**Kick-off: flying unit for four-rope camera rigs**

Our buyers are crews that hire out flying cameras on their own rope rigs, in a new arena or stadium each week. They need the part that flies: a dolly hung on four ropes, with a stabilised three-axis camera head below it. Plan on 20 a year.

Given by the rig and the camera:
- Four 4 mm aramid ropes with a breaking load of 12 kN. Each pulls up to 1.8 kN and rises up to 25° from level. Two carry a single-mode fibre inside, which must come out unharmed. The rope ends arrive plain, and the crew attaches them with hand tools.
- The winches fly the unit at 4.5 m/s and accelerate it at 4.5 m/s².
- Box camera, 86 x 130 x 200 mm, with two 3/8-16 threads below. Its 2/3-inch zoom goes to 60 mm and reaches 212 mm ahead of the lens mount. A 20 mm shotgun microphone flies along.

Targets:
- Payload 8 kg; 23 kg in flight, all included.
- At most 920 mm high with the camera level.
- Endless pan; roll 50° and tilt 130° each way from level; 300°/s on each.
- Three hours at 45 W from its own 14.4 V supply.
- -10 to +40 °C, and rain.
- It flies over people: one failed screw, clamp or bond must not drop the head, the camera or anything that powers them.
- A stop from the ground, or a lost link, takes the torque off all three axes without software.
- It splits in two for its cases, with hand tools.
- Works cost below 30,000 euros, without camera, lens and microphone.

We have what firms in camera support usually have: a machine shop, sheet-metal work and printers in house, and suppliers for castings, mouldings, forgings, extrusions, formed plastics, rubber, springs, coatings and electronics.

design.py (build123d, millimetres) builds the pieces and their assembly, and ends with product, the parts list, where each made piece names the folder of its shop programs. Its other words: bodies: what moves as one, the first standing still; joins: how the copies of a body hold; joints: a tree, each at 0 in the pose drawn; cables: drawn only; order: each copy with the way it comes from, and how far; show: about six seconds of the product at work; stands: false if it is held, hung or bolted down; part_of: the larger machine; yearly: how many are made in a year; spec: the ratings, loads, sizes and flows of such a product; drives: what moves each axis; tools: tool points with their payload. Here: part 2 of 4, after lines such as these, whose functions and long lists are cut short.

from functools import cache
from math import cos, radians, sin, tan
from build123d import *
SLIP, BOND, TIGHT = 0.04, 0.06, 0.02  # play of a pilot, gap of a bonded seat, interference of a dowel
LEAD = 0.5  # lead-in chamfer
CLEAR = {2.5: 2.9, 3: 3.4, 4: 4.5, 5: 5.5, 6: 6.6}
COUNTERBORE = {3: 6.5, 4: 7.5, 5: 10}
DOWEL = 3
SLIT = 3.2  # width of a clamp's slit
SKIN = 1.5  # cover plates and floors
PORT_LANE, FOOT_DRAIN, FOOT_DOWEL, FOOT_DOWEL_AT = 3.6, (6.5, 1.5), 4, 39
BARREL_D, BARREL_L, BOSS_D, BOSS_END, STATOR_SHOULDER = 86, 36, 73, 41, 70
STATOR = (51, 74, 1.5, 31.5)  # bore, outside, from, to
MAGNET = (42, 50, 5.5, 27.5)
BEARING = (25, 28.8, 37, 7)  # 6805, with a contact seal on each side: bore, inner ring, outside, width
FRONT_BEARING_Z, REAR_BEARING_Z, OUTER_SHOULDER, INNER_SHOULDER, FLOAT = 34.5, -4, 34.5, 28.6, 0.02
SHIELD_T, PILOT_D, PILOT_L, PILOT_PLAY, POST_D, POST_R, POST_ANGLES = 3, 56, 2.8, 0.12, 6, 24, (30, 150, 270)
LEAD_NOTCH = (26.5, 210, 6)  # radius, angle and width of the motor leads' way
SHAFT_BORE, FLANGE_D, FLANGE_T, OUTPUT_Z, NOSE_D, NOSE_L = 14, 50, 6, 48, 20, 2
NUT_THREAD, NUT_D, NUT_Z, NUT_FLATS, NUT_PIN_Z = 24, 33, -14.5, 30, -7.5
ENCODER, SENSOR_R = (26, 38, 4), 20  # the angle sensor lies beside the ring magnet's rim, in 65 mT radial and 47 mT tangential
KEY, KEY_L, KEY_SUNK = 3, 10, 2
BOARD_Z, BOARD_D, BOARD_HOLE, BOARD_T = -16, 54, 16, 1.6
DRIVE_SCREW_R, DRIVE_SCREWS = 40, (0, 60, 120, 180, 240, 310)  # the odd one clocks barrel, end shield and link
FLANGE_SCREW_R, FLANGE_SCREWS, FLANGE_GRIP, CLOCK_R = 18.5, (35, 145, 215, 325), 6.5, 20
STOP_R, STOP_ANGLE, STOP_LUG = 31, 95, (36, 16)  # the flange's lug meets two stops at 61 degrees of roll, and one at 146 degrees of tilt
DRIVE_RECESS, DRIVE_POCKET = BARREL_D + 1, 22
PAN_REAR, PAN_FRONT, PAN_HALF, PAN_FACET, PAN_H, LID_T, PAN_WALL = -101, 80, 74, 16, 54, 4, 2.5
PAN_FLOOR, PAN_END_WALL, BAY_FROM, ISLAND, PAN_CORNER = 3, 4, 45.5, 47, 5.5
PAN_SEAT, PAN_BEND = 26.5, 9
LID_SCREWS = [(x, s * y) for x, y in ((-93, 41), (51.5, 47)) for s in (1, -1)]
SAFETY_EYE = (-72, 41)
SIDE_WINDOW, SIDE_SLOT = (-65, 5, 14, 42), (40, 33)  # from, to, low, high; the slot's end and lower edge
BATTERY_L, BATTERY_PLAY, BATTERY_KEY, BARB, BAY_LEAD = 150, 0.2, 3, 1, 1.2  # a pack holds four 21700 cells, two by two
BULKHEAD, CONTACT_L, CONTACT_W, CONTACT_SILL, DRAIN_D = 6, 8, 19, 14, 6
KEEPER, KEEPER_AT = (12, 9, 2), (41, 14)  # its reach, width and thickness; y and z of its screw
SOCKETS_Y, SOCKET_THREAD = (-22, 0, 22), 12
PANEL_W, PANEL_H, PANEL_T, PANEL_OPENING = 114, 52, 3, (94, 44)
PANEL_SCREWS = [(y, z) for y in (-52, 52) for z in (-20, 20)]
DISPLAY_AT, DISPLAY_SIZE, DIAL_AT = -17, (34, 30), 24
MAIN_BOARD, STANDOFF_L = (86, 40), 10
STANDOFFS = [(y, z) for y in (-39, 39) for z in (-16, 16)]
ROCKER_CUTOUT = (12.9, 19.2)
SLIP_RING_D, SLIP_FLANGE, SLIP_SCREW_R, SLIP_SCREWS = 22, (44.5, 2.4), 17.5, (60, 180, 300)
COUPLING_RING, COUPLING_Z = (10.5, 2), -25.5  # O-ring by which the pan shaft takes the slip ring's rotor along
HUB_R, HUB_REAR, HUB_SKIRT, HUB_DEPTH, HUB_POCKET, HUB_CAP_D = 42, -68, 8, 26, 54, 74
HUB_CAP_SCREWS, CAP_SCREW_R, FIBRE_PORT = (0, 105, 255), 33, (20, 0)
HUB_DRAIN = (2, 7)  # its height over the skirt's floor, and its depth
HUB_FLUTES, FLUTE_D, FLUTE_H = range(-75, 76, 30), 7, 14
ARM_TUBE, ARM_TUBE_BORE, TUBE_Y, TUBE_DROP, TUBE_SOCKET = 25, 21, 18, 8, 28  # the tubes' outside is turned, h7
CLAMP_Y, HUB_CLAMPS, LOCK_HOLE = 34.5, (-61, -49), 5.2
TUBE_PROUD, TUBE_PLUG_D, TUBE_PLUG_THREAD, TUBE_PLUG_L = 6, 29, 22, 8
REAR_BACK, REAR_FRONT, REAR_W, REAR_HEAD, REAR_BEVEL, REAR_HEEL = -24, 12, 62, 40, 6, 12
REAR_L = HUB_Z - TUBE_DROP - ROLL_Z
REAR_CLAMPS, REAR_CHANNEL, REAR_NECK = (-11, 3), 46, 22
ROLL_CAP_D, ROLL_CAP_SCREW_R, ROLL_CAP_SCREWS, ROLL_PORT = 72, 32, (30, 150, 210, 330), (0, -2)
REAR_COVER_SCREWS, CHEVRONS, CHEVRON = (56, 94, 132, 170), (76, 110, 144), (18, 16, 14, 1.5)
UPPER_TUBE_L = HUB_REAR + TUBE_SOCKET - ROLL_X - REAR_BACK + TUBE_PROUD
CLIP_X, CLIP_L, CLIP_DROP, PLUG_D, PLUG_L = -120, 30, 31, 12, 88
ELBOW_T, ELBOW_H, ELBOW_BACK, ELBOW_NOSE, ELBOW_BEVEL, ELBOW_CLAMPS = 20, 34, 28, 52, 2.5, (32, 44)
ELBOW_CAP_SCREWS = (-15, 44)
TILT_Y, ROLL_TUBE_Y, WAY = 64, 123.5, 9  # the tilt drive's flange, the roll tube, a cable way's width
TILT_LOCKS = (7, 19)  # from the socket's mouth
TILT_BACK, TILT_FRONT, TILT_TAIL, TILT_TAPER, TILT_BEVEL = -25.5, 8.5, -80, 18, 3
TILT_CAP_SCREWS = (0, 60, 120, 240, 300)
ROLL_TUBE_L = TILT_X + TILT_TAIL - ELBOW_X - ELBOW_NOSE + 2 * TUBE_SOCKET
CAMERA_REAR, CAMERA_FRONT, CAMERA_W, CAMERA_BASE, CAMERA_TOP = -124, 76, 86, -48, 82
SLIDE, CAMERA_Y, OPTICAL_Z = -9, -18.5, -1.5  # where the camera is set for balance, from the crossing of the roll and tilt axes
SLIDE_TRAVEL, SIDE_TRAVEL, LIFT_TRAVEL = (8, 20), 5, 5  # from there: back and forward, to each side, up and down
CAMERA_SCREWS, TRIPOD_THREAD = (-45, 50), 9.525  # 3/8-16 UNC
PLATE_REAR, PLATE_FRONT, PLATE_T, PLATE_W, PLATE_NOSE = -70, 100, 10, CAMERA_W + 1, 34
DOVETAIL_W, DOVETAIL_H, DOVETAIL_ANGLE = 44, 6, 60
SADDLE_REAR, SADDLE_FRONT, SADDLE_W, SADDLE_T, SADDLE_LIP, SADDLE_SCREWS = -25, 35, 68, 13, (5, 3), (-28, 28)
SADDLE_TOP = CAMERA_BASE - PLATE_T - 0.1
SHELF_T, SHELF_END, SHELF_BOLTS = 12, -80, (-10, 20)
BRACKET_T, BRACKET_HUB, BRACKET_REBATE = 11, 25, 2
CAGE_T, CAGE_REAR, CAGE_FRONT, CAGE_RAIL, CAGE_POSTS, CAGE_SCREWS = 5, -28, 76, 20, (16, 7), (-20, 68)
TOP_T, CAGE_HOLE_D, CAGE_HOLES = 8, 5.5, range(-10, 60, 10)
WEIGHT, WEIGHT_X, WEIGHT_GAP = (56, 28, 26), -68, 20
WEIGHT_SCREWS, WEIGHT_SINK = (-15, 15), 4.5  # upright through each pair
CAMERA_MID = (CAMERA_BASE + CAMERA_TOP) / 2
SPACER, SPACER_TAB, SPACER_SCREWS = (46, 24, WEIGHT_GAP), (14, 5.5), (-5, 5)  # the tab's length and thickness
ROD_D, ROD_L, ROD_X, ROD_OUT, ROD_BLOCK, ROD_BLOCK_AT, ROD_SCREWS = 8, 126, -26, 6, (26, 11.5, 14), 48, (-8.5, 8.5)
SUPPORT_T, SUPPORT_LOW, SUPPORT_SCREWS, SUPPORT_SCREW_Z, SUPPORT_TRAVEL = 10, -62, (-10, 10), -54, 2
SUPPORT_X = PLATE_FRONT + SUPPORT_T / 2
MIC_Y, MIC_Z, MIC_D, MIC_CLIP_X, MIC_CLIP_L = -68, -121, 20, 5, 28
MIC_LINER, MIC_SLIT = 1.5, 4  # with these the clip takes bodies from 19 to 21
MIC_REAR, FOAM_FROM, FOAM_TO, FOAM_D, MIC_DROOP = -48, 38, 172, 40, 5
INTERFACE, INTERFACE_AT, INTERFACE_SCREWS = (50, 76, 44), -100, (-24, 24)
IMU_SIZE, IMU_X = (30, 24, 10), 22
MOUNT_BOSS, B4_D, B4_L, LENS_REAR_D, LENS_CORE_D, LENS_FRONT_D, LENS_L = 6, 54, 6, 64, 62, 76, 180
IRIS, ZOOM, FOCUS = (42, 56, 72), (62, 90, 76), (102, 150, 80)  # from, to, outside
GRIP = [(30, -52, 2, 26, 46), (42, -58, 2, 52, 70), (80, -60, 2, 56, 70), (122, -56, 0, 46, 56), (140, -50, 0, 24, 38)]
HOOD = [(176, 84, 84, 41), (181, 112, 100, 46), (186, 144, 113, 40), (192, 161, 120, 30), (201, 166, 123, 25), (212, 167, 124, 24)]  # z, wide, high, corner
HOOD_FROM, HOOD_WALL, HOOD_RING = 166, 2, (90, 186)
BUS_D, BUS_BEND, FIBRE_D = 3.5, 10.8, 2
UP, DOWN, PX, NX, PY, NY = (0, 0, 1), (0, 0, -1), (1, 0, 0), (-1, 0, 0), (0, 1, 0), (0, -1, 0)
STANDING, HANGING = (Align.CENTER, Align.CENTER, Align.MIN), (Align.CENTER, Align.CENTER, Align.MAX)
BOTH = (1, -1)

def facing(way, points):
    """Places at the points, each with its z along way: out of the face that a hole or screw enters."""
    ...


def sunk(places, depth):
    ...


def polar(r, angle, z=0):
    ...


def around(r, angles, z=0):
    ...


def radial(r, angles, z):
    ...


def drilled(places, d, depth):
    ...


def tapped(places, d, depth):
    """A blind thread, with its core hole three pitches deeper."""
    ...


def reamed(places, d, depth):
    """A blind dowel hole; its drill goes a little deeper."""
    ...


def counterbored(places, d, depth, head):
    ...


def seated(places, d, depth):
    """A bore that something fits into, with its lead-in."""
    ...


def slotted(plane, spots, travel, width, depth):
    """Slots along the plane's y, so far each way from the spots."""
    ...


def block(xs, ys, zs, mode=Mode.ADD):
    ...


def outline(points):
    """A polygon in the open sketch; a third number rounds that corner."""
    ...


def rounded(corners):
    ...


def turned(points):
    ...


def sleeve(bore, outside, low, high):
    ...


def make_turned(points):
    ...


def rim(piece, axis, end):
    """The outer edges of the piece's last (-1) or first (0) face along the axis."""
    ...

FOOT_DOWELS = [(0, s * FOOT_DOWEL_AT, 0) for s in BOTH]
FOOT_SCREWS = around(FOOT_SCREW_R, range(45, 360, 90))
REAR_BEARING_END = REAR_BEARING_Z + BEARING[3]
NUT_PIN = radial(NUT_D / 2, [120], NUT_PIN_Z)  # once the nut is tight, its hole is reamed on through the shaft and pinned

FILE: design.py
ROTOR_HUB = [(BEARING[0] + SLIP, REAR_BEARING_END, 0.3), (INNER_SHOULDER, REAR_BEARING_END), (INNER_SHOULDER, MAGNET[2]), (MAGNET[0] - BOND, MAGNET[2], LEAD),
             (MAGNET[0] - BOND, MAGNET[3]), (MAGNET[0] + 3, MAGNET[3]), (MAGNET[0] + 3, MAGNET[3] + 1.5), (INNER_SHOULDER, MAGNET[3] + 1.5),
             (INNER_SHOULDER, FRONT_BEARING_Z), (BEARING[0] + SLIP, FRONT_BEARING_Z, 0.3)]
KEYWAY_TO = BEARING[0] / 2 + KEY - KEY_SUNK + 0.1


def make_rotor_hub():
    """Carries the magnet ring, and spaces the bearings' inner rings."""
    with BuildPart() as hub:
        turned(ROTOR_HUB)
        block((0, KEYWAY_TO), (-KEY / 2 - 0.02, KEY / 2 + 0.02), (REAR_BEARING_END, FRONT_BEARING_Z), Mode.SUBTRACT)
    return hub.part


SHAFT_NUT = [(NUT_THREAD, NUT_Z), (ENCODER[0] - BOND, NUT_Z, 0.3), (ENCODER[0] - BOND, NUT_Z + ENCODER[2]), (NUT_D, NUT_Z + ENCODER[2]),
             (NUT_D, REAR_BEARING_Z - 0.5), (INNER_SHOULDER, REAR_BEARING_Z - 0.5), (INNER_SHOULDER, REAR_BEARING_Z), (NUT_THREAD, REAR_BEARING_Z)]


def make_shaft_nut():
    with BuildPart() as nut:
        turned(SHAFT_NUT)
        for s in BOTH:
            block((s * NUT_FLATS / 2, s * NUT_D), (-NUT_D, NUT_D), (NUT_Z, REAR_BEARING_Z), Mode.SUBTRACT)
        drilled(NUT_PIN, DOWEL - TIGHT, NUT_D / 2)
    return nut.part


def make_stator():
    """An 18-slot stack with its end turns."""
    bore, outside, low, high = STATOR
    with BuildPart() as stator:
        turned(sleeve(bore, outside, low, high))
        with Locations((0, 0, low + 4)), PolarLocations(bore / 2, 18):
            Box(4, 1.6, high - low - 8, align=STANDING, mode=Mode.SUBTRACT)
    return stator.part


def make_inner_ring(size):
    return make_turned(sleeve(size[0], size[1], 0, size[3]))


def make_outer_ring(size):
    return make_turned(sleeve(size[1] + 0.4, size[2], 0, size[3]))


def make_driver_board():
    with BuildPart() as board:
        with BuildSketch():
            Circle(BOARD_D / 2)
            Circle(BOARD_HOLE / 2, mode=Mode.SUBTRACT)
            with Locations(*around(POST_R, POST_ANGLES)):
                Circle(2.7 / 2, mode=Mode.SUBTRACT)
            with Locations(polar(LEAD_NOTCH[0], 180 - LEAD_NOTCH[1])):
                Circle(LEAD_NOTCH[2] / 2 + 1, mode=Mode.SUBTRACT)
        extrude(amount=BOARD_T)
    return board.part


def drive_seat(place, depth):
    """What a link gives a drive: the pilot's bore, which goes on as room for the board, and six threads."""
    seated([place], PILOT_D, depth)
    tapped([place * Pos(p) for p in around(DRIVE_SCREW_R, DRIVE_SCREWS)], 3, 8)


def flange_seat(place, thickness):
    """What a link gives a drive's flange, which lies below the place: pilot, dowel, cable way and four screws."""
    under = place * Rot(180, 0, 0)
    seated([under], NOSE_D, NOSE_L + 0.5)
    drilled([under], SHAFT_BORE, thickness)
    drilled([under * Pos(-CLOCK_R, 0)], DOWEL + 0.1, 4)
    counterbored([place * Pos(p) for p in around(FLANGE_SCREW_R, FLANGE_SCREWS, thickness)], 4, thickness, thickness - FLANGE_GRIP)


# Pan housing

PAN_OUTLINE = [(PAN_REAR, -PAN_HALF), (PAN_FRONT - PAN_FACET, -PAN_HALF, 3), (PAN_FRONT, PAN_FACET - PAN_HALF),
               (PAN_FRONT, PAN_HALF - PAN_FACET), (PAN_FRONT - PAN_FACET, PAN_HALF, 3), (PAN_REAR, PAN_HALF)]
BAY_TO, BATTERY_END = PAN_HALF - PAN_WALL, PAN_REAR + BATTERY_L
BAY_Y = (BAY_FROM + BAY_TO) / 2
PAN_DRIVE_SEAT = Location(Plane((0, 0, PAN_SEAT), x_dir=PY, z_dir=DOWN))
PANEL = Location(Plane((PAN_FRONT, 0, PAN_H / 2), x_dir=PY, z_dir=PX))
ROCKER = Plane((PAN_FRONT - PAN_FACET / 2, PAN_FACET / 2 - PAN_HALF, PAN_H / 2), x_dir=(1, 1, 0), z_dir=(1, -1, 0))
SOCKETS = facing(NX, [(PAN_REAR, y, PAN_H / 2) for y in SOCKETS_Y])
CONTACTS = [Pos(BATTERY_END + CONTACT_L / 2, s * BAY_TO, CONTACT_SILL) * Rot(0, 0, 90 - 90 * s) for s in BOTH]
CONTACT_SCREWS = [p for s in BOTH for p in facing((0, s, 0), [(BATTERY_END + CONTACT_L / 2, s * PAN_HALF, PAN_H / 2 + z) for z in (-7, 7)])]
KEEPERS = [Location(Plane((PAN_REAR, s * KEEPER_AT[0], KEEPER_AT[1]), x_dir=(0, s, 0), z_dir=NX)) for s in BOTH]


def make_pan_housing():
    r, front, wall = PAN_CORNER, PAN_FRONT - PAN_END_WALL, BATTERY_END + BULKHEAD
    facet = PAN_FRONT - PAN_FACET - 0.4 * PAN_WALL + BAY_TO  # x + y on the inside of a cut corner
    room = [(front, facet - front, PAN_BEND), (wall, facet - wall, r), (wall, BAY_FROM - 4, 2), (ISLAND, BAY_FROM - 4, r)]
    bay = [(BATTERY_END, BAY_FROM, r), (BATTERY_END, BAY_TO, r), (PAN_REAR + 4, BAY_TO), (PAN_REAR, BAY_TO + BAY_LEAD), (PAN_REAR, BAY_FROM - BAY_LEAD), (PAN_REAR + 4, BAY_FROM)]
    with BuildPart() as housing:
        with BuildSketch():
            outline(PAN_OUTLINE)
        extrude(amount=PAN_H)
        chamfer(rim(housing, Axis.Z, 0), 1.5)
        with BuildSketch(Plane.XY.offset(PAN_FLOOR)):  # the main board's room, and two battery bays behind its bulkheads
            outline(room + [(p[0], -p[1], *p[2:]) for p in room[::-1]])
            for s in BOTH:
                outline([(p[0], s * p[1], *p[2:]) for p in bay[::s]])
            with Locations(((PAN_REAR + PAN_END_WALL - ISLAND) / 2, 0)):  # room behind the sockets
                RectangleRounded(-ISLAND - PAN_REAR - PAN_END_WALL, 2 * BAY_FROM - 18, r)
        extrude(amount=PAN_H, mode=Mode.SUBTRACT)
        for s in BOTH:  # a contact block fills each bulkhead's notch
            block((BATTERY_END - r, wall + r), (s * (BAY_TO - CONTACT_W), s * BAY_TO), (CONTACT_SILL, PAN_H), Mode.SUBTRACT)
        drilled(facing(DOWN, [(BATTERY_END - 8, s * BAY_Y, 0) for s in BOTH]), DRAIN_D, PAN_FLOOR)
        with BuildSketch(Plane.XY.offset(PAN_FLOOR)):  # a ledge in each bay's mouth lets the battery in only with its latch outward
            for s in BOTH:
                Polygon(*[(PAN_REAR + x, s * (BAY_FROM + y)) for x, y in ((4, 0), (80, 0), (40, BATTERY_KEY), (10, BATTERY_KEY))][::s], align=None)
        extrude(amount=BATTERY_KEY)
        with BuildSketch(Plane.XY.offset(PAN_SEAT + 11)):  # cable way over the pan driver
            Rectangle(2 * ISLAND + 4, 50)
            Circle(PILOT_D / 2 + 4)
        extrude(amount=PAN_H, mode=Mode.SUBTRACT)
        drilled(facing(DOWN, [(0, 0, 0)]), DRIVE_RECESS, PAN_SEAT)
        drive_seat(PAN_DRIVE_SEAT, PAN_H)
        x0, x1, z0, z1 = SIDE_WINDOW
        with BuildSketch(Plane.XZ) as window:
            outline([(x0, z0, 3.5), (x1, z0, 3.5), (x1, SIDE_SLOT[1], 2), (*SIDE_SLOT, 3.5), (SIDE_SLOT[0], z1, 3.5), (x0, z1, 3.5)])
        for s in BOTH:
            extrude(window.sketch.moved(Pos(0, s * PAN_HALF, 0)), amount=PAN_WALL, both=True, mode=Mode.SUBTRACT)
        with BuildSketch(Plane(PANEL)) as opening:
            RectangleRounded(*PANEL_OPENING, 3.5)
        extrude(opening.sketch, amount=-PAN_END_WALL - 3, mode=Mode.SUBTRACT)
        with BuildSketch(ROCKER) as cutout:
            RectangleRounded(*ROCKER_CUTOUT, 1.1)
        extrude(cutout.sketch, amount=-6, mode=Mode.SUBTRACT)
        drilled([PANEL * Pos(p) for p in PANEL_SCREWS], 3, PAN_END_WALL + 2)
        drilled(SOCKETS, SOCKET_THREAD, PAN_END_WALL)
        drilled(CONTACT_SCREWS, CLEAR[3], PAN_WALL)
        tapped(KEEPERS, 4, 10)
        tapped(facing(UP, [(*SAFETY_EYE, PAN_H)]), 5, 12)
        reamed(facing(UP, [(x, y, PAN_H) for x, y, _ in FOOT_DOWELS]), FOOT_DOWEL - TIGHT, 7)
        tapped(facing(UP, [(*p, PAN_H) for p in LID_SCREWS]), 3, 8)
        tapped(facing(UP, [(x, y, PAN_H) for x, y, _ in FOOT_SCREWS]), 5, 13)
    return housing.part


def make_pan_lid():
    with BuildPart() as lid:
        with BuildSketch():
            outline(PAN_OUTLINE)
            Circle(SLIP_RING_D / 2 + 0.15, mode=Mode.SUBTRACT)
            with Locations((SLIP_RING_D / 2, 0)):  # the slip ring's lead passes here
                SlotCenterToCenter(6, BUS_D + 1.5, mode=Mode.SUBTRACT)
            with Locations(*FOOT_SCREWS, SAFETY_EYE):
                Circle(CLEAR[5] / 2, mode=Mode.SUBTRACT)
        extrude(amount=LID_T)
        drilled(facing(UP, [(x, y, LID_T) for x, y, _ in FOOT_DOWELS]), FOOT_DOWEL + 0.1, LID_T)
        drilled(facing(UP, [(*p, LID_T) for p in LID_SCREWS]), CLEAR[3], LID_T)
        drilled(facing(UP, around(SLIP_SCREW_R, SLIP_SCREWS, LID_T)), 3, LID_T)
    return lid.part


def make_front_panel():
    with BuildPart() as panel:
        with BuildSketch():
            RectangleRounded(PANEL_W, PANEL_H, 4)
            with Locations((DISPLAY_AT, 0)):
                RectangleRounded(DISPLAY_SIZE[0] + 0.4, DISPLAY_SIZE[1] + 0.4, 1, mode=Mode.SUBTRACT)
            with Locations((DIAL_AT, 0)):
                Circle(5.15, mode=Mode.SUBTRACT)
            with Locations(*PANEL_SCREWS):
                Circle(CLEAR[3] / 2, mode=Mode.SUBTRACT)
        extrude(amount=PANEL_T)
        drilled(facing(UP, [(*p, PANEL_T) for p in STANDOFFS]), 4.2, PANEL_T)
    return panel.part


def make_main_board():
    with BuildPart() as board:
        with BuildSketch():
            RectangleRounded(*MAIN_BOARD, 2)
            with Locations(*STANDOFFS):
                Circle(3.2 / 2, mode=Mode.SUBTRACT)
        extrude(amount=BOARD_T)
    return board.part


def make_display():
    with BuildPart() as display:
        with BuildSketch():
            RectangleRounded(*DISPLAY_SIZE, 1.5)
        extrude(amount=PANEL_T)
        Box(DISPLAY_SIZE[0] + 4, DISPLAY_SIZE[1] + 4, 3, align=HANGING)
    return display.part


def make_dial_encoder():
    with BuildPart() as encoder:
        turned([(0, 0), (10, 0), (10, 8.5), (6, 8.5), (6, 13), (0, 13)])
        Box(14, 14, 5, align=HANGING)
    return encoder.part


def make_dial():
    with BuildPart() as dial:
        turned([(20, 3.5), (24, 3.5), (24, 14.5, 1.5), (0, 14.5), (0, 13), (6, 13), (6, 9), (20, 9)])
        drilled(facing(UP, around(12.4, range(0, 360, 20), 14.5)), 2, 11)
    return dial.part


def make_rocker():
    with BuildPart() as rocker:
        Box(12.7, 19, 11, align=HANGING)
        fillet(rocker.edges().filter_by(Axis.Z), 1.2)
        Box(15, 21, 2, align=STANDING)
        with BuildSketch(Plane.YZ):
            Polygon((-8, 2), (8, 2), (8, 5), (-8, 3), align=None)
        extrude(amount=5, both=True)
        with Locations(*[(0, s * 3.5, -11) for s in BOTH]):
            Box(4.8, 0.8, 6, align=HANGING)
        with Locations(*[(0, s * 9.5, -PAN_WALL - 0.1) for s in BOTH]):  # snap barbs
            Box(6, 1.2, 2, align=HANGING)
    return rocker.part


BATTERY_W, BATTERY_H = BAY_TO - BAY_FROM - 2 * BATTERY_PLAY, PAN_H - PAN_FLOOR - 2 * BATTERY_PLAY


def make_battery():
    """With a pull loop, a tapered nose, and a sprung latch that catches in the bay's window."""
    side, catch = BATTERY_W / 2, SIDE_WINDOW[0] - PAN_REAR + 0.4
    with BuildPart() as battery:
        block((0, BATTERY_L), (-side, side), (-BATTERY_H / 2, BATTERY_H / 2))
        fillet(battery.edges().filter_by(Axis.X), 2)
        with BuildSketch():
            RectangleRounded(2 * BATTERY_L, BATTERY_W, PAN_CORNER + 0.5)
        extrude(amount=BATTERY_H, both=True, mode=Mode.INTERSECT)
        with BuildSketch(Plane.XZ):
            nose = [(0, BATTERY_H / 2), (BATTERY_L - 5, BATTERY_H / 2), (BATTERY_L, BATTERY_H / 2 - 2)]
            outline([(x, -z) for x, z in nose] + nose[::-1])
        extrude(amount=BATTERY_W, both=True, mode=Mode.INTERSECT)
        for s in BOTH:  # rebates for the bay's ledge
            block((0, BATTERY_L), (-side, BATTERY_KEY + 0.3 - side), (s * (BATTERY_H / 2 - BATTERY_KEY - 0.5), s * BATTERY_H), Mode.SUBTRACT)
        with BuildSketch(Plane.XZ):
            RectangleRounded(28, BATTERY_H - 8, 7)
            RectangleRounded(21, BATTERY_H - 15, 3.5, mode=Mode.SUBTRACT)
        extrude(amount=4, both=True)
        block((catch - 2, catch + 34), (side - 3.5, side), (-7, 7), Mode.SUBTRACT)
        with BuildSketch():
            Polygon((catch, side - 1.6), (catch + 35, side - 1.6), (catch + 35, side), (catch + 6, side), (catch + 1, side + BARB), (catch, side + BARB), align=None)
        extrude(amount=6, both=True)
        for place in facing(PY, [(catch + x, side, 0) for x in (40, 49)]):  # the latch's two screws
            drilled([place], 6.5, 1)
            with Locations(*sunk([place], 1)):
                Cone(2.8, 1.6, 0.9, align=STANDING)
    return battery.part


def make_battery_contact():
    with BuildPart() as contact:
        Box(CONTACT_L, CONTACT_W - 0.2, PAN_H - CONTACT_SILL - 0.2, align=(Align.CENTER, Align.MAX, Align.MIN))
        drilled(facing(PY, [(0, 0, PAN_H / 2 - CONTACT_SILL + z) for z in (-7, 7)]), 3, 8)
    return contact.part


def make_keeper():
    """Swings over the battery's end as its second catch; a thumb screw clamps it."""
    reach, width, t = KEEPER
    with BuildPart() as keeper:
        with BuildSketch():
            with Locations((reach / 2 - width / 4, 0)):
                SlotCenterToCenter(reach - width / 2, width)
            Circle(CLEAR[4] / 2, mode=Mode.SUBTRACT)
        extrude(amount=t)
    return keeper.part


def make_thumb_screw():
    with BuildPart() as screw:
        turned([(0, -10), (4, -10, 0.4), (4, 0), (9, 0), (9, 10, 0.8), (0, 10)])
        drilled(facing(UP, around(4.8, range(0, 360, 30), 10)), 1.4, 8)
    return screw.part


def make_socket():
    """A threaded panel socket with its push-pull plug."""
    return make_turned([(0, -12), (SOCKET_THREAD - 2, -12), (SOCKET_THREAD - 2, -7), (SOCKET_THREAD, -7), (SOCKET_THREAD, 0), (16, 0), (16, 2, LEAD),
                        (12, 2), (12, 16, 1), (8, 16), (6, 24), (0, 24)])


def make_slip_ring():
    d, t = SLIP_FLANGE
    with BuildPart() as case:
        turned([(8.1, -8), (SLIP_RING_D, -8, LEAD), (SLIP_RING_D, 0), (d, 0), (d, t), (SLIP_RING_D, t), (SLIP_RING_D, 26, 2), (0, 26), (0, 20), (8.1, 20)])
        drilled(facing(UP, around(SLIP_SCREW_R, SLIP_SCREWS, t)), CLEAR[3], t)
    return case.part


def make_slip_rotor():
    spigot, root, low, high = SHAFT_BORE - 0.5, COUPLING_RING[0], COUPLING_Z - 1.3, COUPLING_Z + 1.3
    return make_turned([(0, -30), (spigot, -30, 1), (spigot, low), (root, low), (root, high), (spigot, high), (spigot, -8.5), (8, -8.5), (8, 19.5), (0, 19.5)])


def make_coupling_ring():
    with BuildPart() as ring:
        Torus(sum(COUPLING_RING) / 2, COUPLING_RING[1] / 2)
    return ring.part


# Upper and rear arm

def clamp_thread(places, grip, thread=12.5):
    """Holes of a clamp screw: clear down to the slit, tapped beyond it."""
    drilled(places, CLEAR[4], grip)
    tapped(sunk(places, grip), 4, thread)


HUB_CLAMP_HOLES = facing(DOWN, [(x, s * CLAMP_Y, -HUB_DEPTH) for s in BOTH for x in HUB_CLAMPS])
HUB_LOCKS = facing(DOWN, [(HUB_REAR + TUBE_SOCKET / 2, s * TUBE_Y, -HUB_DEPTH) for s in BOTH])


def make_pan_hub():
    with BuildPart() as hub:
        with BuildSketch(Plane.XY.offset(-HUB_DEPTH)):
            Circle(HUB_R)
            with Locations((HUB_REAR / 2, 0)):
                Rectangle(-HUB_REAR, 2 * HUB_R)
            rounded([(HUB_REAR, s * HUB_R, 5) for s in BOTH])
        extrude(amount=HUB_DEPTH + HUB_SKIRT)
        chamfer(rim(hub, Axis.Z, 0), 2)
        drilled(facing(DOWN, around(HUB_R, HUB_FLUTES, -HUB_DEPTH)), FLUTE_D, FLUTE_H)
        drilled(facing(UP, [(0, 0, HUB_SKIRT)]), BOSS_D + 2, HUB_SKIRT)  # a skirt round the drive's flange, a labyrinth against rain
        drilled(facing(PY, [(0, HUB_R, HUB_DRAIN[0])]), DRAIN_D, HUB_DRAIN[1])  # it drains on the far side
        drilled(facing(DOWN, [(0, 0, -HUB_DEPTH)]), HUB_POCKET, HUB_DEPTH - 11)
        flange_seat(Rot(180, 0, 0), 11)
        seated(facing(NX, [(HUB_REAR, s * TUBE_Y, -TUBE_DROP) for s in BOTH]), ARM_TUBE + SLIP, TUBE_SOCKET)
        drilled(facing(NX, [(HUB_REAR, 0, -TUBE_DROP - 9)]), WAY, -HUB_REAR - 20)
        for s in BOTH:
            with BuildSketch(Plane((HUB_REAR, s * HUB_R, -TUBE_DROP), x_dir=PX, z_dir=(0, s, 0))):
                SlotOverall(2 * TUBE_SOCKET - 2, SLIT)
            extrude(amount=-12.5, mode=Mode.SUBTRACT)
        clamp_thread(HUB_CLAMP_HOLES, HUB_DEPTH - TUBE_DROP)
        drilled(HUB_CLAMP_HOLES, COUNTERBORE[4], 4)
        drilled(HUB_LOCKS, 5, HUB_DEPTH - TUBE_DROP)
        tapped(facing(DOWN, around(CAP_SCREW_R, HUB_CAP_SCREWS, -HUB_DEPTH)), 3, 7)
    return hub.part


def make_hub_cap():
    with BuildPart() as cap:
        with BuildSketch():
            Circle(HUB_CAP_D / 2)
            with Locations(*around(CAP_SCREW_R, HUB_CAP_SCREWS)):
                Circle(CLEAR[3] / 2, mode=Mode.SUBTRACT)
            with Locations(FIBRE_PORT):
                Circle(WAY / 2, mode=Mode.SUBTRACT)
        extrude(amount=SKIN)
    return cap.part


def tube_section(length):
    return [(ARM_TUBE_BORE, 0), (ARM_TUBE, 0, LEAD), (ARM_TUBE, length, LEAD), (ARM_TUBE_BORE, length)]


UPPER_TUBE = [(TUBE_PLUG_THREAD, 0), *tube_section(UPPER_TUBE_L)[1:], (ARM_TUBE_BORE, TUBE_PLUG_L + 2), (TUBE_PLUG_THREAD, TUBE_PLUG_L + 2)]


def make_upper_tube():
    """A lock screw keeps it in the hub, and a screwed plug keeps the rear arm on it, should a clamp let go."""
    with BuildPart() as tube:
        turned(UPPER_TUBE)
        drilled(radial(ARM_TUBE / 2, [270], UPPER_TUBE_L - TUBE_SOCKET / 2), LOCK_HOLE, ARM_TUBE / 2)
    return tube.part


def make_roll_tube():
    """Lock screws stand through its four holes: they clock it, and hold the camera should a clamp or bond let go."""
    with BuildPart() as tube:
        turned(tube_section(ROLL_TUBE_L))
        drilled(radial(ARM_TUBE / 2, (90, 270), TUBE_SOCKET / 2), LOCK_HOLE, ARM_TUBE / 2)
        for x in TILT_LOCKS:
            drilled(radial(ARM_TUBE / 2, [180], ROLL_TUBE_L - TUBE_SOCKET + x), LOCK_HOLE, ARM_TUBE / 2)
    return tube.part


def make_grommet():
    return make_turned([(5.5, -1.5), (12, -1.5, 0.6), (12, 0), (WAY, 0), (WAY, SKIN), (12, SKIN), (12, SKIN + 1.5, 0.6), (5.5, SKIN + 1.5)])


TUBE_PLUG = [(0, -TUBE_PLUG_L), (TUBE_PLUG_THREAD, -TUBE_PLUG_L, 0.7), (TUBE_PLUG_THREAD, -2), (TUBE_PLUG_THREAD - 1.4, -2), (TUBE_PLUG_THREAD - 1.4, 0),
             (TUBE_PLUG_D, 0), (TUBE_PLUG_D, 5, 1.5), (0, 5)]


def make_tube_plug():
    with BuildPart() as plug:
        turned(TUBE_PLUG)
        drilled(facing(UP, [(s * 8, 0, 5) for s in BOTH]), 3, 4)  # for a pin spanner
    return plug.part


def make_shaft_seal():
    """A split rubber plug round the bus and the fibre, where they leave the tilt shaft."""
    with BuildPart() as seal:
        turned([(0, 0), (SHAFT_BORE + 0.08, 0, LEAD), (SHAFT_BORE + 0.08, 6), (0, 6)])
        for x, d in ((-2, BUS_D), (2, FIBRE_D)):
            drilled(facing(UP, [(x, 0, 6)]), d + 0.2, 6)
    return seal.part


CLIP_SCREW = facing(PX, [(8, -CLIP_DROP + PLUG_D / 2 + 5, 0)])


def make_connector_clip():
    """One screw draws both eyes shut: on the upper arm's tube, and on the fibre connector below it."""
    with BuildPart() as clip:
        with BuildSketch():
            Circle(ARM_TUBE / 2 + 3)
            with Locations((0, -CLIP_DROP / 2 - 5)):
                RectangleRounded(16, CLIP_DROP, 3)
        extrude(amount=CLIP_L / 4, both=True)
        with BuildSketch(), Locations((0, -CLIP_DROP)):
            RectangleRounded(PLUG_D + 7, PLUG_D + 6, 4)
        extrude(amount=CLIP_L / 2, both=True)
        drilled(facing(UP, [(0, 0, CLIP_L)]), ARM_TUBE + SLIP, 2 * CLIP_L)
        drilled(facing(UP, [(0, -CLIP_DROP, CLIP_L)]), PLUG_D + SLIP, 2 * CLIP_L)
        block((-0.75, 0.75), (-CLIP_DROP, 0), (-CLIP_L, CLIP_L), Mode.SUBTRACT)
        drilled(CLIP_SCREW, CLEAR[3], 16)
    return clip.part


def make_fibre_connector():
    h = PLUG_L / 2
    return make_turned([(0, -h), (6, -h), (9, 12 - h), (PLUG_D, 12 - h, LEAD), (PLUG_D, h - 12, LEAD), (9, h - 12), (6, h), (0, h)])


# The rear arm, the elbow and the tilt housing have their z along their drive's axis, and y up.
REAR_TOP = REAR_L + REAR_HEAD / 2
REAR_CLAMP_HOLES = facing(PY, [(s * CLAMP_Y, REAR_TOP, z) for s in BOTH for z in REAR_CLAMPS])
REAR_COVER_HOLES = [(s * (REAR_W + REAR_CHANNEL) / 4, y) for s in BOTH for y in REAR_COVER_SCREWS]
REAR_CHANNEL_Y = (BARREL_D / 2 + 9, REAR_TOP - REAR_HEAD - 8)
HARNESS_PORT = (0, REAR_CHANNEL_Y[1] - 7)
ROLL_CAP_HOLES = around(ROLL_CAP_SCREW_R, ROLL_CAP_SCREWS, REAR_BACK)


def make_rear_arm():
    r, w, neck = BARREL_D / 2, REAR_W / 2, REAR_TOP - REAR_HEAD
    half = [(w, 0), (w, neck - 8, 20), (r, neck + 4, 10), (r, REAR_TOP, REAR_BEVEL + 0.5)]
    with BuildPart() as arm:
        with BuildSketch(Plane.XY.offset(REAR_BACK)):
            outline(half + [(-p[0], *p[1:]) for p in half[::-1]])
            Circle(r)
            rounded([(s * w, (r * r - w * w) ** 0.5, 30) for s in BOTH])
        extrude(amount=REAR_FRONT - REAR_BACK)
        chamfer(rim(arm, Axis.Z, 0), REAR_BEVEL)
        with BuildSketch(Plane.YZ):  # heel
            Polygon((-r - 1, REAR_BACK + REAR_HEEL + 1), (-r - 1, REAR_BACK - 1), (REAR_HEEL - r + 1, REAR_BACK - 1), align=None)
        extrude(amount=r, both=True, mode=Mode.SUBTRACT)
        with BuildSketch():  # the drive's seat lies below the front face
            Circle(DRIVE_RECESS / 2)
            with Locations((0, -12)):
                Rectangle(2 * BARREL_D, 96)
        extrude(amount=REAR_FRONT, mode=Mode.SUBTRACT)
        drive_seat(Location(), -REAR_BACK)
        with BuildSketch(Plane.XY.offset(-DRIVE_POCKET)):
            with Locations((0, sum(REAR_CHANNEL_Y) / 2)):
                RectangleRounded(REAR_CHANNEL, REAR_CHANNEL_Y[1] - REAR_CHANNEL_Y[0], 8)
            with Locations((0, r)):
                Rectangle(REAR_NECK, r)
        extrude(amount=DRIVE_POCKET + REAR_FRONT, mode=Mode.SUBTRACT)
        tapped(facing(DOWN, ROLL_CAP_HOLES), 3, 7)
        seated(facing(UP, [(s * TUBE_Y, REAR_L, REAR_FRONT) for s in BOTH]), ARM_TUBE + SLIP, REAR_FRONT - REAR_BACK)
        wide, high, slant, deep = CHEVRON
        for s in BOTH:
            block((s * (r - 13.5), s * r), (REAR_L - SLIT / 2, REAR_L + SLIT / 2), (REAR_BACK, REAR_FRONT), Mode.SUBTRACT)
            with BuildSketch(Plane.YZ.offset(s * w)):
                for y in CHEVRONS:
                    z = REAR_BACK + REAR_BEVEL + 4
                    outline([(y - slant, z, 2.2), (y, z + wide, 2.2), (y + high, z + wide, 2.2), (y + high - slant, z, 2.2)])
            extrude(amount=-s * deep, dir=PX, mode=Mode.SUBTRACT)
        clamp_thread(REAR_CLAMP_HOLES, REAR_HEAD / 2)
        drilled(REAR_CLAMP_HOLES, COUNTERBORE[4], 5)
        tapped(facing(UP, [(*p, REAR_FRONT) for p in REAR_COVER_HOLES]), 3, 7)
    return arm.part


def make_roll_cap():
    """The roll driver is changed behind it; the fibre's loop enters the roll shaft through its grommet."""
    with BuildPart() as cap:
        with BuildSketch():
            Circle(ROLL_CAP_D / 2)
            with Locations((0, REAR_HEEL - BARREL_D / 2)):
                Rectangle(ROLL_CAP_D, REAR_HEEL, align=(Align.CENTER, Align.MAX), mode=Mode.SUBTRACT)
            with Locations(*[p[:2] for p in ROLL_CAP_HOLES]):
                Circle(CLEAR[3] / 2, mode=Mode.SUBTRACT)
            with Locations(ROLL_PORT):
                Circle(WAY / 2, mode=Mode.SUBTRACT)
            with Locations((0, -(PILOT_D + DRAIN_D) / 2)):  # the driver's room drains through this notch
                SlotCenterToCenter(DRAIN_D, DRAIN_D, rotation=90, mode=Mode.SUBTRACT)
        extrude(amount=SKIN)
    return cap.part


def make_rear_cover():
    low, high = BARREL_D / 2 - 5, REAR_CHANNEL_Y[1] + 4
    with BuildPart() as cover:
        with BuildSketch():
            with Locations((0, (low + high) / 2)):
                RectangleRounded(REAR_W, high - low, 3)
            Circle(DRIVE_RECESS / 2, mode=Mode.SUBTRACT)
            with Locations(*REAR_COVER_HOLES):
                Circle(CLEAR[3] / 2, mode=Mode.SUBTRACT)
            with Locations(HARNESS_PORT):
                Circle(WAY / 2, mode=Mode.SUBTRACT)
        extrude(amount=SKIN)
    return cover.part


# Roll arm

ELBOW_CLAMP_X = ROLL_TUBE_Y + CLAMP_Y - TUBE_Y
ELBOW_END = ELBOW_CLAMP_X + 8
ELBOW_CLAMP_HOLES = facing(PY, [(ELBOW_CLAMP_X, ELBOW_H / 2, z) for z in ELBOW_CLAMPS])
ELBOW_LOCKS = [p for s in BOTH for p in facing((0, s, 0), [(ROLL_TUBE_Y, s * ELBOW_H / 2, ELBOW_NOSE - TUBE_SOCKET / 2)])]


def make_elbow():
    inner = ROLL_TUBE_Y - ELBOW_H / 2
    with BuildPart() as elbow:
        with BuildSketch(Plane.XZ):
            outline([(-ELBOW_BACK, 0, 3), (ELBOW_END, 0, 27), (ELBOW_END, ELBOW_NOSE, 3), (inner, ELBOW_NOSE, 3), (inner, ELBOW_T, 27), (-ELBOW_BACK, ELBOW_T, 8)])
        extrude(amount=ELBOW_H / 2, both=True)
        chamfer(rim(elbow, Axis.Y, 0) + rim(elbow, Axis.Y, -1), ELBOW_BEVEL)
        flange_seat(Location(), ELBOW_T)
        with BuildSketch(Plane.XY.offset(ELBOW_T)), Locations((17, 0)):  # the cables turn out of the shaft here ...
            SlotCenterToCenter(34, WAY)
        extrude(amount=5 - ELBOW_T, mode=Mode.SUBTRACT)
        with BuildSketch(Plane.XZ.offset(ELBOW_H / 2)):  # ... and follow this groove to the tube
            outline([(30, 5, 4.2), (ROLL_TUBE_Y + 5, 5, 16), (ROLL_TUBE_Y + 5, 21, 4.2), (ROLL_TUBE_Y - 12, 21, 4.2), (ROLL_TUBE_Y - 12, 15, 1), (30, 15, 4.2)])
        extrude(amount=-(ELBOW_H + WAY) / 2, mode=Mode.SUBTRACT)
        socket = facing(UP, [(ROLL_TUBE_Y, 0, ELBOW_NOSE)])
        seated(socket, ARM_TUBE + SLIP, TUBE_SOCKET)
        drilled(socket, SHAFT_BORE, ELBOW_NOSE - 16)
        with BuildSketch(Plane((ELBOW_END, 0, ELBOW_NOSE), x_dir=UP, z_dir=PX)):
            SlotOverall(2 * TUBE_SOCKET - 2, SLIT)
        extrude(amount=-13, mode=Mode.SUBTRACT)
        clamp_thread(ELBOW_CLAMP_HOLES, ELBOW_H / 2, 13.5)
        drilled(ELBOW_CLAMP_HOLES, COUNTERBORE[4], 4)
        drilled(ELBOW_LOCKS, 5, ELBOW_H / 2)
        tapped(facing(UP, [(x, 0, ELBOW_T) for x in ELBOW_CAP_SCREWS]), 3, 6)
    return elbow.part


def make_elbow_cap():
    """Shuts the roll shaft's mouth and the cables' slot; their groove opens downward, and drains."""
    rear, front = ELBOW_CAP_SCREWS
    with BuildPart() as cap:
        with BuildSketch():
            Circle(SHAFT_BORE / 2 + 3)
            with Locations(((rear + front) / 2, 0)):
                SlotCenterToCenter(front - rear, WAY + 4)
            with Locations((rear, 0), (front, 0)):
                Circle(CLEAR[3] / 2, mode=Mode.SUBTRACT)
        extrude(amount=SKIN)
    return cap.part


def teardrop(inset):
    """The tilt housing's outline in the open sketch: a circle, and two tangents that run to the tail."""
    r, tail = BARREL_D / 2 - inset, TILT_TAIL + inset
    x, y, _ = polar(r, 90 + TILT_TAPER)
    half = y - (x - tail) * tan(radians(TILT_TAPER))
    Circle(r)
    Polygon((x, y), (tail, half), (tail, -half), (x, -y), align=None)
    rounded([(tail, s * half, 7 - inset) for s in BOTH])


TILT_SEAT_Y = TILT_Y + OUTPUT_Z + SHIELD_T
TILT_DRIVE_SEAT = Rot(0, 0, 180 - STOP_ANGLE)  # its one stop stands opposite the level camera's lug
TILT_CAP_HOLES = around(CAP_SCREW_R, TILT_CAP_SCREWS) + [(TILT_TAIL + 20, s * 13, 0) for s in BOTH]
TILT_LOCK_HOLES = facing(UP, [(TILT_TAIL + x, 0, TILT_FRONT) for x in TILT_LOCKS])


def make_tilt_housing():
    tube_z = TILT_SEAT_Y - ROLL_TUBE_Y
    with BuildPart() as housing:
        with BuildSketch(Plane.XY.offset(TILT_BACK)):
            teardrop(0)
        extrude(amount=TILT_FRONT - TILT_BACK)
        chamfer(rim(housing, Axis.Z, 0), TILT_BEVEL)
        with BuildSketch():
            Circle(DRIVE_RECESS / 2)
            with Locations((10, 0)):
                Rectangle(84, 2 * BARREL_D)
        extrude(amount=TILT_FRONT, mode=Mode.SUBTRACT)
        drive_seat(TILT_DRIVE_SEAT, -TILT_BACK)
        with BuildSketch(Plane.XY.offset(TILT_BACK)), Locations((-30, 0)):  # cable way from the tube to the board
            RectangleRounded(38, 18, 6.5)
        extrude(amount=-TILT_BACK + tube_z + 5, mode=Mode.SUBTRACT)
        socket = facing(NX, [(TILT_TAIL, 0, tube_z)])
        seated(socket, ARM_TUBE + BOND, TUBE_SOCKET)
        drilled(socket, WAY, TUBE_SOCKET + 6)
        drilled(TILT_LOCK_HOLES, 5, TILT_FRONT - tube_z)
        tapped(facing(DOWN, [(x, y, TILT_BACK) for x, y, _ in TILT_CAP_HOLES]), 3, 6)
    return housing.part


def make_tilt_cap():
    with BuildPart() as cap:
        with BuildSketch():
            teardrop(TILT_BEVEL + 1)
            with Locations(*TILT_CAP_HOLES):
                Circle(CLEAR[3] / 2, mode=Mode.SUBTRACT)
        extrude(amount=SKIN)
    return cap.part

# Cradle

SHELF_REAR, SHELF_FRONT, SHELF_TOP = SADDLE_REAR + SADDLE_LIP[0], SADDLE_FRONT - SADDLE_LIP[0], SADDLE_TOP - SADDLE_T
SHELF_BOTTOM, SHELF_FACE = SHELF_TOP - SHELF_T, TILT_Y - BRACKET_T + BRACKET_REBATE
BRACKET_BOLTS = [(x, OPTICAL_Z + SHELF_TOP - SHELF_T / 2) for x in SHELF_BOLTS]


def make_tilt_bracket():
    """The shelf is set for height in its groove."""
    low, high = OPTICAL_Z + SHELF_BOTTOM - LIFT_TRAVEL - 2, OPTICAL_Z + SHELF_TOP + LIFT_TRAVEL + 5
    with BuildPart() as bracket:
        with BuildSketch():
            Circle(BRACKET_HUB)
            outline([(-BRACKET_HUB, 0), (SADDLE_REAR, low, 3), (SADDLE_FRONT, low, 3), (SADDLE_FRONT, -45, 20), (BRACKET_HUB, 0)])
            with Locations((3, -44)):
                RectangleRounded(38, 22, 6, mode=Mode.SUBTRACT)
        extrude(amount=BRACKET_T)
        with BuildSketch(Plane.XY.offset(BRACKET_T)):
            outline([(SHELF_REAR - 0.05, low - 1), (SHELF_FRONT + 0.05, low - 1), (SHELF_FRONT + 0.05, high, 5), (SHELF_REAR - 0.05, high, 5)])
        extrude(amount=-BRACKET_REBATE, mode=Mode.SUBTRACT)
        flange_seat(Location(), BRACKET_T)
        slotted(Plane.XY.offset(BRACKET_T), BRACKET_BOLTS, LIFT_TRAVEL, CLEAR[5], BRACKET_T)
    return bracket.part


def dovetail(top, play):
    """The dovetail's section in the open sketch, hanging from top."""
    wide, flank = DOVETAIL_W / 2 + play, 1 / tan(radians(DOVETAIL_ANGLE))
    low = CAMERA_BASE - PLATE_T - DOVETAIL_H
    Polygon((-wide, low), (wide, low), (wide - (top - low) * flank, top), ((top - low) * flank - wide, top), align=None)


MIC_CLIP_HOLES = facing(UP, [(MIC_CLIP_X + s * 8, MIC_Y - CAMERA_Y, SHELF_TOP) for s in BOTH])
LOCK_X = (SADDLE_REAR + SADDLE_FRONT) / 2
PLATE_BOTTOM = CAMERA_BASE - PLATE_T - DOVETAIL_H


def make_shelf():
    """The saddle is set sideways along it. Its y, like that of the camera's plate and cage, counts from the camera's middle."""
    face = SHELF_FACE - CAMERA_Y
    with BuildPart() as shelf:
        block((SHELF_REAR, SHELF_FRONT), (SHELF_END - CAMERA_Y, face), (SHELF_BOTTOM, SHELF_TOP))
        fillet(shelf.edges().filter_by(Axis.Z).group_by(Axis.Y)[0], 8)
        slotted(Plane.XY.offset(SHELF_TOP), [(LOCK_X, y) for y in SADDLE_SCREWS], SIDE_TRAVEL, CLEAR[5], SHELF_T)
        slotted(Plane.XY.offset(SHELF_TOP), [(LOCK_X, 0)], SIDE_TRAVEL, CLEAR[6], SHELF_T)
        with BuildSketch(Plane.XY.offset(SHELF_BOTTOM)), Locations((LOCK_X, 50)):
            RectangleRounded(32, 14, 6)
        extrude(amount=SHELF_T, mode=Mode.SUBTRACT)
        counterbored(MIC_CLIP_HOLES, 3, SHELF_T, 4)
        tapped(facing(PY, [(x, face, SHELF_TOP - SHELF_T / 2) for x in SHELF_BOLTS]), 5, 12)
    return shelf.part


def make_saddle():
    """Its lips straddle the shelf; the camera's plate enters its dovetail by a flared mouth."""
    mouth = [(SADDLE_REAR, DOVETAIL_W / 2 + 2), (SADDLE_REAR + 12, DOVETAIL_W / 2 - 4)]
    with BuildPart() as saddle:
        block((SADDLE_REAR, SADDLE_FRONT), (-SADDLE_W / 2, SADDLE_W / 2), (SHELF_TOP - SADDLE_LIP[1], SADDLE_TOP))
        fillet(saddle.edges().filter_by(Axis.Z), 3)
        block((SHELF_REAR - 0.05, SHELF_FRONT + 0.05), (-SADDLE_W, SADDLE_W), (SHELF_BOTTOM, SHELF_TOP), Mode.SUBTRACT)
        with BuildSketch(Plane.YZ):
            dovetail(SADDLE_TOP, 0.05)
        extrude(amount=SADDLE_FRONT + 1, both=True, mode=Mode.SUBTRACT)
        with BuildSketch(Plane.XY.offset(PLATE_BOTTOM)):
            outline([(x, -y) for x, y in mouth] + mouth[::-1])
        extrude(amount=DOVETAIL_H, mode=Mode.SUBTRACT)
        drilled(facing(DOWN, [(LOCK_X, 0, SHELF_TOP)]), 6, SADDLE_T)
        drilled(facing(DOWN, [(LOCK_X, y, SHELF_TOP) for y in SADDLE_SCREWS]), 5, SADDLE_T)
    return saddle.part


CAMERA_HOLES = facing(DOWN, [(x, 0, PLATE_BOTTOM) for x in CAMERA_SCREWS])
SUPPORT_HOLES = facing(PX, [(PLATE_FRONT, y, SUPPORT_SCREW_Z) for y in SUPPORT_SCREWS])
# The heads of two screws meet the saddle at the ends of the plate's travel
CATCHES = facing(DOWN, [(x - SLIDE, 14, PLATE_BOTTOM) for x in (SADDLE_REAR - SLIDE_TRAVEL[1] - 3.5, SADDLE_FRONT + SLIDE_TRAVEL[0] + 3.5)])
CAGE_LEVELS = (CAMERA_BASE - PLATE_T / 2, CAMERA_TOP + TOP_T / 2)


def cage_threads(z):
    for s in BOTH:
        tapped(facing((0, s, 0), [(x, s * PLATE_W / 2, z) for x in CAGE_SCREWS]), 4, 9)


def make_camera_plate():
    half = [(PLATE_REAR, PLATE_W / 2, 6), (CAGE_FRONT + 2, PLATE_W / 2, 6), (PLATE_FRONT - 12, DOVETAIL_W / 2 + 1, 8), (PLATE_FRONT, PLATE_NOSE / 2)]
    with BuildPart() as plate:
        block((PLATE_REAR, PLATE_FRONT), (-PLATE_W / 2, PLATE_W / 2), (CAMERA_BASE - PLATE_T, CAMERA_BASE))
        with BuildSketch(Plane.YZ.offset(PLATE_REAR)):
            dovetail(CAMERA_BASE - PLATE_T, 0)
        extrude(amount=PLATE_FRONT - PLATE_REAR)
        with BuildSketch():  # the outline tapers the dovetail's nose ...
            outline([(p[0], -p[1], *p[2:]) for p in half] + half[::-1])
        extrude(amount=PLATE_BOTTOM, mode=Mode.INTERSECT)
        with BuildSketch(Plane.XZ):  # ... and a chamfer lifts it over the saddle's floor
            Polygon((PLATE_FRONT - 2, PLATE_BOTTOM), (PLATE_FRONT, PLATE_BOTTOM), (PLATE_FRONT, PLATE_BOTTOM + 2), align=None)
        extrude(amount=PLATE_W, both=True, mode=Mode.SUBTRACT)
        with BuildSketch(Plane.XY.offset(CAMERA_BASE)), Locations((sum(CAMERA_SCREWS) / 2, 0)):
            RectangleRounded(68, 56, 8)
        extrude(amount=-7, mode=Mode.SUBTRACT)
        drilled(CAMERA_HOLES, 10, PLATE_T + DOVETAIL_H)
        drilled(CAMERA_HOLES, 17, DOVETAIL_H)
        tapped(SUPPORT_HOLES, 4, 12)
        tapped(CATCHES, 4, 10)
        cage_threads(CAGE_LEVELS[0])
    return plate.part


def make_top_plate():
    with BuildPart() as plate:
        with BuildSketch(), Locations(((CAGE_REAR + CAGE_FRONT) / 2, 0)):
            RectangleRounded(CAGE_FRONT - CAGE_REAR, PLATE_W, 2)
            with GridLocations(44, 52, 2, 2):
                RectangleRounded(30, 16, 5, mode=Mode.SUBTRACT)
        extrude(amount=TOP_T)
        drilled(facing(UP, [(IMU_X + s * 10, 0, TOP_T) for s in BOTH]), 3, TOP_T)
        cage_threads(TOP_T / 2)
    return plate.part


WEIGHT_HOLES = facing(PY, [(x, WEIGHT[2] / 2, WEIGHT[1] / 2) for x in WEIGHT_SCREWS])
SPACER_X = SPACER[0] / 2 + SPACER_TAB[0] - 5  # of the spacer's screws, from its middle
SPACER_HOLES = [(WEIGHT_X + SPACER_X, CAMERA_MID + z) for z in SPACER_SCREWS]
ROD_BLOCKS = [(ROD_X, CAMERA_MID + s * ROD_BLOCK_AT) for s in BOTH]
ROD_BLOCK_HOLES = [(x + k, z) for x, z in ROD_BLOCKS for k in ROD_SCREWS]
CAGE_BOLTS = [(x, z) for x in CAGE_SCREWS for z in CAGE_LEVELS]


def make_cage_side():
    low, high, tail = CAMERA_BASE - PLATE_T, CAMERA_TOP + TOP_T, WEIGHT_X - WEIGHT[0] / 2 + 2
    x0, x1 = CAGE_REAR + CAGE_POSTS[0], CAGE_FRONT - CAGE_POSTS[1]
    under, over = (CAMERA_MID + s * (WEIGHT_GAP / 2 + 2 * WEIGHT[2] - 4) for s in (-1, 1))
    with BuildPart() as side:
        with BuildSketch():
            outline([(CAGE_REAR, low, 4), (CAGE_FRONT, low, 4), (CAGE_FRONT, high, 4), (CAGE_REAR, high, 4), (CAGE_REAR, over, 3), (tail, over, 4), (tail, under, 4), (CAGE_REAR, under, 3)])
            with Locations(((x0 + x1) / 2, (low + high) / 2)):
                RectangleRounded(x1 - x0, high - low - 2 * CAGE_RAIL, 4, mode=Mode.SUBTRACT)
            with Locations(*[(x, z) for x in CAGE_HOLES for z in (low + CAGE_RAIL / 2 + 1, high - CAGE_RAIL / 2 - 1)]):
                Circle(CAGE_HOLE_D / 2, mode=Mode.SUBTRACT)
        extrude(amount=CAGE_T)
        drilled(facing(UP, [(*p, CAGE_T) for p in CAGE_BOLTS]), CLEAR[4], CAGE_T)
        drilled(facing(UP, [(*p, CAGE_T) for p in SPACER_HOLES + ROD_BLOCK_HOLES]), 4, CAGE_T)
    return side.part


def cage_block(size):
    """A block that lies against the cage; z runs out from it."""
    length, depth, height = size
    with BuildPart() as piece:
        Box(length, height, depth, align=STANDING)
        fillet(piece.edges().filter_by(Axis.Z), 2)
        chamfer(rim(piece, Axis.Z, -1), 1)
    return piece.part


def make_weight():
    """One or two are stacked on each side of the spacer; their screws are reached with the camera in place."""
    blank = cage_block(WEIGHT)
    with BuildPart() as weight:
        add(blank)
        counterbored(WEIGHT_HOLES, 4, WEIGHT[2], WEIGHT_SINK)
    return weight.part


def make_weight_spacer():
    length, depth, height = SPACER
    with BuildPart() as spacer:
        with BuildSketch(), Locations((SPACER_TAB[0] / 2, 0)):
            RectangleRounded(length + SPACER_TAB[0], height, 2)
        extrude(amount=depth)
        block((length / 2, length), (-height, height), (SPACER_TAB[1], depth), Mode.SUBTRACT)
        drilled(facing(UP, [(SPACER_X, y, depth) for y in SPACER_SCREWS]), CLEAR[4], depth)
        drilled(facing(PY, [(x, height / 2, WEIGHT[1] / 2) for x in WEIGHT_SCREWS]), 4, height)
    return spacer.part


def make_rod_block():
    blank = cage_block(ROD_BLOCK)
    with BuildPart() as holder:
        add(blank)
        drilled(facing(PY, [(0, ROD_BLOCK[2] / 2, ROD_OUT)]), ROD_D + 0.1, ROD_BLOCK[2])
        drilled(facing(UP, [(x, 0, ROD_BLOCK[1]) for x in ROD_SCREWS]), CLEAR[4], ROD_BLOCK[1])
    return holder.part


def make_rod():
    """An upright rod for accessories."""
    return make_turned([(0, -ROD_L / 2), (ROD_D, -ROD_L / 2), (ROD_D, ROD_L / 2), (0, ROD_L / 2)])


def make_lens_support():
    """It is pushed up against the mounted lens, and only then are the screws in its slots tightened."""
    with BuildPart() as support:
        with BuildSketch():
            outline([(-PLATE_NOSE / 2, SUPPORT_LOW, 2), (PLATE_NOSE / 2, SUPPORT_LOW, 2), (PLATE_NOSE / 2, -28), (-PLATE_NOSE / 2, -28)])
            Circle(LENS_REAR_D / 2 + 0.02, mode=Mode.SUBTRACT)
        extrude(amount=SUPPORT_T / 2, both=True)
        slotted(Plane.XY.offset(SUPPORT_T / 2), [(y, SUPPORT_SCREW_Z) for y in SUPPORT_SCREWS], SUPPORT_TRAVEL, CLEAR[4], SUPPORT_T)
        drilled(facing(NY, [(0, SUPPORT_LOW, 0)]), CLEAR[4], -SUPPORT_LOW)
    return support.part


MIC_EARS, MIC_BORE = 14, MIC_D + 2 * MIC_LINER
MIC_SCREWS = facing(PX, [(MIC_EARS / 2, -MIC_BORE / 2 - 7.5, s * 7) for s in BOTH])  # either one holds the microphone


def make_mic_clip():
    top, ear = SHELF_BOTTOM - MIC_Z, MIC_EARS / 2
    with BuildPart() as clip:
        with BuildSketch():
            Circle(MIC_BORE / 2 + 4)
            outline([(-ear, -MIC_BORE / 2 - 12.5, 2), (ear, -MIC_BORE / 2 - 12.5, 2), (ear, top - 16), (10, top - 10), (10, top), (-10, top), (-10, top - 10), (-ear, top - 16)])
        extrude(amount=MIC_CLIP_L / 2, both=True)
        drilled([Rot(MIC_DROOP, 0, 0) * Pos(0, 0, MIC_CLIP_L)], MIC_BORE + SLIP, 2 * MIC_CLIP_L)
        block((-MIC_SLIT / 2, MIC_SLIT / 2), (-top, 0), (-MIC_CLIP_L, MIC_CLIP_L), Mode.SUBTRACT)
        drilled(MIC_SCREWS, CLEAR[3], MIC_EARS)
        drilled(facing(PY, [(0, top, s * 8) for s in BOTH]), 4, 8)
    return clip.part


def make_mic_liner():
    with BuildPart() as liner:
        turned(sleeve(MIC_D, MIC_BORE, 2 - MIC_CLIP_L / 2, MIC_CLIP_L / 2 - 2))
        block((-MIC_SLIT / 2, MIC_SLIT / 2), (-MIC_BORE, 0), (-MIC_CLIP_L, MIC_CLIP_L), Mode.SUBTRACT)
    return liner.part


# Camera, lens and microphone

CAMERA_SOCKETS = [(-22, 30), (0, 30), (22, 30), (-14, -8), (14, -8)]  # y and z on the camera's back


def make_camera():
    half = CAMERA_W / 2
    with BuildPart() as camera:
        block((CAMERA_REAR, CAMERA_FRONT), (-half, half), (CAMERA_BASE, CAMERA_TOP))
        fillet(camera.edges(), 4)
        for s in BOTH:
            block((CAGE_REAR + 26, CAGE_FRONT - 16), (s * (half - 1), s * half), (CAMERA_BASE + 22, CAMERA_TOP - 34), Mode.SUBTRACT)
            with Locations(*[(x, s * half, CAMERA_TOP - 23) for x in range(-4, 60, 6)]):  # vents
                Box(2.5, 3, 12, mode=Mode.SUBTRACT)
        with Locations(*facing(PX, [(CAMERA_FRONT, 0, 0)])):
            Cylinder(36, MOUNT_BOSS, align=STANDING)
        drilled(facing(PX, [(CAMERA_FRONT + MOUNT_BOSS, 0, 0)]), B4_D + SLIP, B4_L + 1)  # B4 bayonet, without its lugs and locking ring
        with Locations(*facing(PX, [(CAMERA_FRONT, y, 58) for y in (-22, 20)])):  # filter wheel knobs
            Cylinder(10, 9, align=STANDING)
        with Locations(*facing(NX, [(CAMERA_REAR, y, z) for y, z in CAMERA_SOCKETS])):
            Cylinder(6, 12, align=STANDING)
        drilled(facing(DOWN, [(x, 0, CAMERA_BASE) for x in CAMERA_SCREWS]), TRIPOD_THREAD, 10)
        drilled(facing(DOWN, [(INTERFACE_AT, y, CAMERA_BASE) for y in INTERFACE_SCREWS]), 4, 8)
    return camera.part


LENS_SUPPORT_Z = SUPPORT_X - CAMERA_FRONT - MOUNT_BOSS


def make_lens_barrel():
    steps = [(0, -B4_L), (B4_D, -B4_L, LEAD), (B4_D, 0), (LENS_REAR_D - 4, 0), (LENS_REAR_D - 4, 12), (LENS_REAR_D, 12)]
    for (low, high, _), before, after in ((IRIS, LENS_REAR_D, 72), (ZOOM, 72, 76), (FOCUS, 76, LENS_FRONT_D)):
        steps += [(before, low - 0.1), (LENS_CORE_D, low - 0.1), (LENS_CORE_D, high + 0.1), (after, high + 0.1)]
    with BuildPart() as barrel:
        turned(steps + [(LENS_FRONT_D, LENS_L), (0, LENS_L)])
        drilled(radial(LENS_REAR_D / 2, [270], LENS_SUPPORT_Z), 4, 6)
    return barrel.part


def make_lens_ring(size, ribs):
    low, high, d = size
    with BuildPart() as ring:
        turned([(LENS_CORE_D + 0.08, low), (d, low, 0.6), (d, high, 0.6), (LENS_CORE_D + 0.08, high)])
        with Locations((0, 0, (low + high) / 2)), PolarLocations(d / 2, ribs):
            Box(1.6, 2, high - low - 6, mode=Mode.SUBTRACT)
    return ring.part


def make_lens_glass():
    with BuildPart() as glass:
        with BuildSketch(Plane.XZ):
            with BuildLine():
                Polyline((0, LENS_L + 9), (0, LENS_L), (35, LENS_L))
                RadiusArc((35, LENS_L), (0, LENS_L + 9), -73)
            make_face()
        revolve(axis=Axis.Z)
    return glass.part


def make_lens_drive():
    """The grip, which holds the three geared motors and their potentiometers."""
    with BuildPart() as grip:
        for z, x, y, w, h in GRIP:
            with BuildSketch(Plane.XY.offset(z)), Locations((x, y)):
                RectangleRounded(w, h, 0.38 * w)
        loft()
        with Locations((-58, 34, 76)):  # zoom rocker
            Box(16, 12, 44)
        with Locations((-84, 2, 78)):  # strap pad
            Box(12, 34, 56)
        drilled(facing(UP, [(0, 0, LENS_L)]), FOCUS[2] + 1, LENS_L)
        block((-46, -30), (-10, 10), (ZOOM[1] + 2, FOCUS[0] - 2))
        drilled(facing(UP, [(0, 0, LENS_L)]), 76, LENS_L)
    return grip.part


def make_hood():
    with BuildPart() as hood:
        for wall, mode in ((0, Mode.ADD), (HOOD_WALL, Mode.SUBTRACT)):
            for z, w, h, r in HOOD:
                with BuildSketch(Plane.XY.offset(z + wall)):
                    RectangleRounded(w - 2 * wall, h - 2 * wall, r - wall)
            loft(mode=mode)
        turned(sleeve(LENS_FRONT_D, HOOD[0][1] + 2, HOOD_FROM, LENS_L))
        turned(sleeve(LENS_FRONT_D, HOOD_RING[0], LENS_L, HOOD_RING[1]))  # the ring round the front element
        drilled(facing(UP, [(0, 0, HOOD_RING[1])]), LENS_FRONT_D + SLIP, LENS_L)
        with Locations(Pos(0, 0, HOOD[-1][0] + 194) * Rot(0, 90, 0)):  # the sides are cut back
            Cylinder(200, 2 * HOOD[-1][1], mode=Mode.SUBTRACT)
    return hood.part


def make_microphone():
    """A shotgun microphone with its XLR plug."""
    return make_turned([(0, MIC_REAR - 34), (8, MIC_REAR - 34), (12, MIC_REAR - 20), (18, MIC_REAR - 18), (18, MIC_REAR), (MIC_D, MIC_REAR, LEAD), (MIC_D, FOAM_TO - 12, 1), (0, FOAM_TO - 12)])
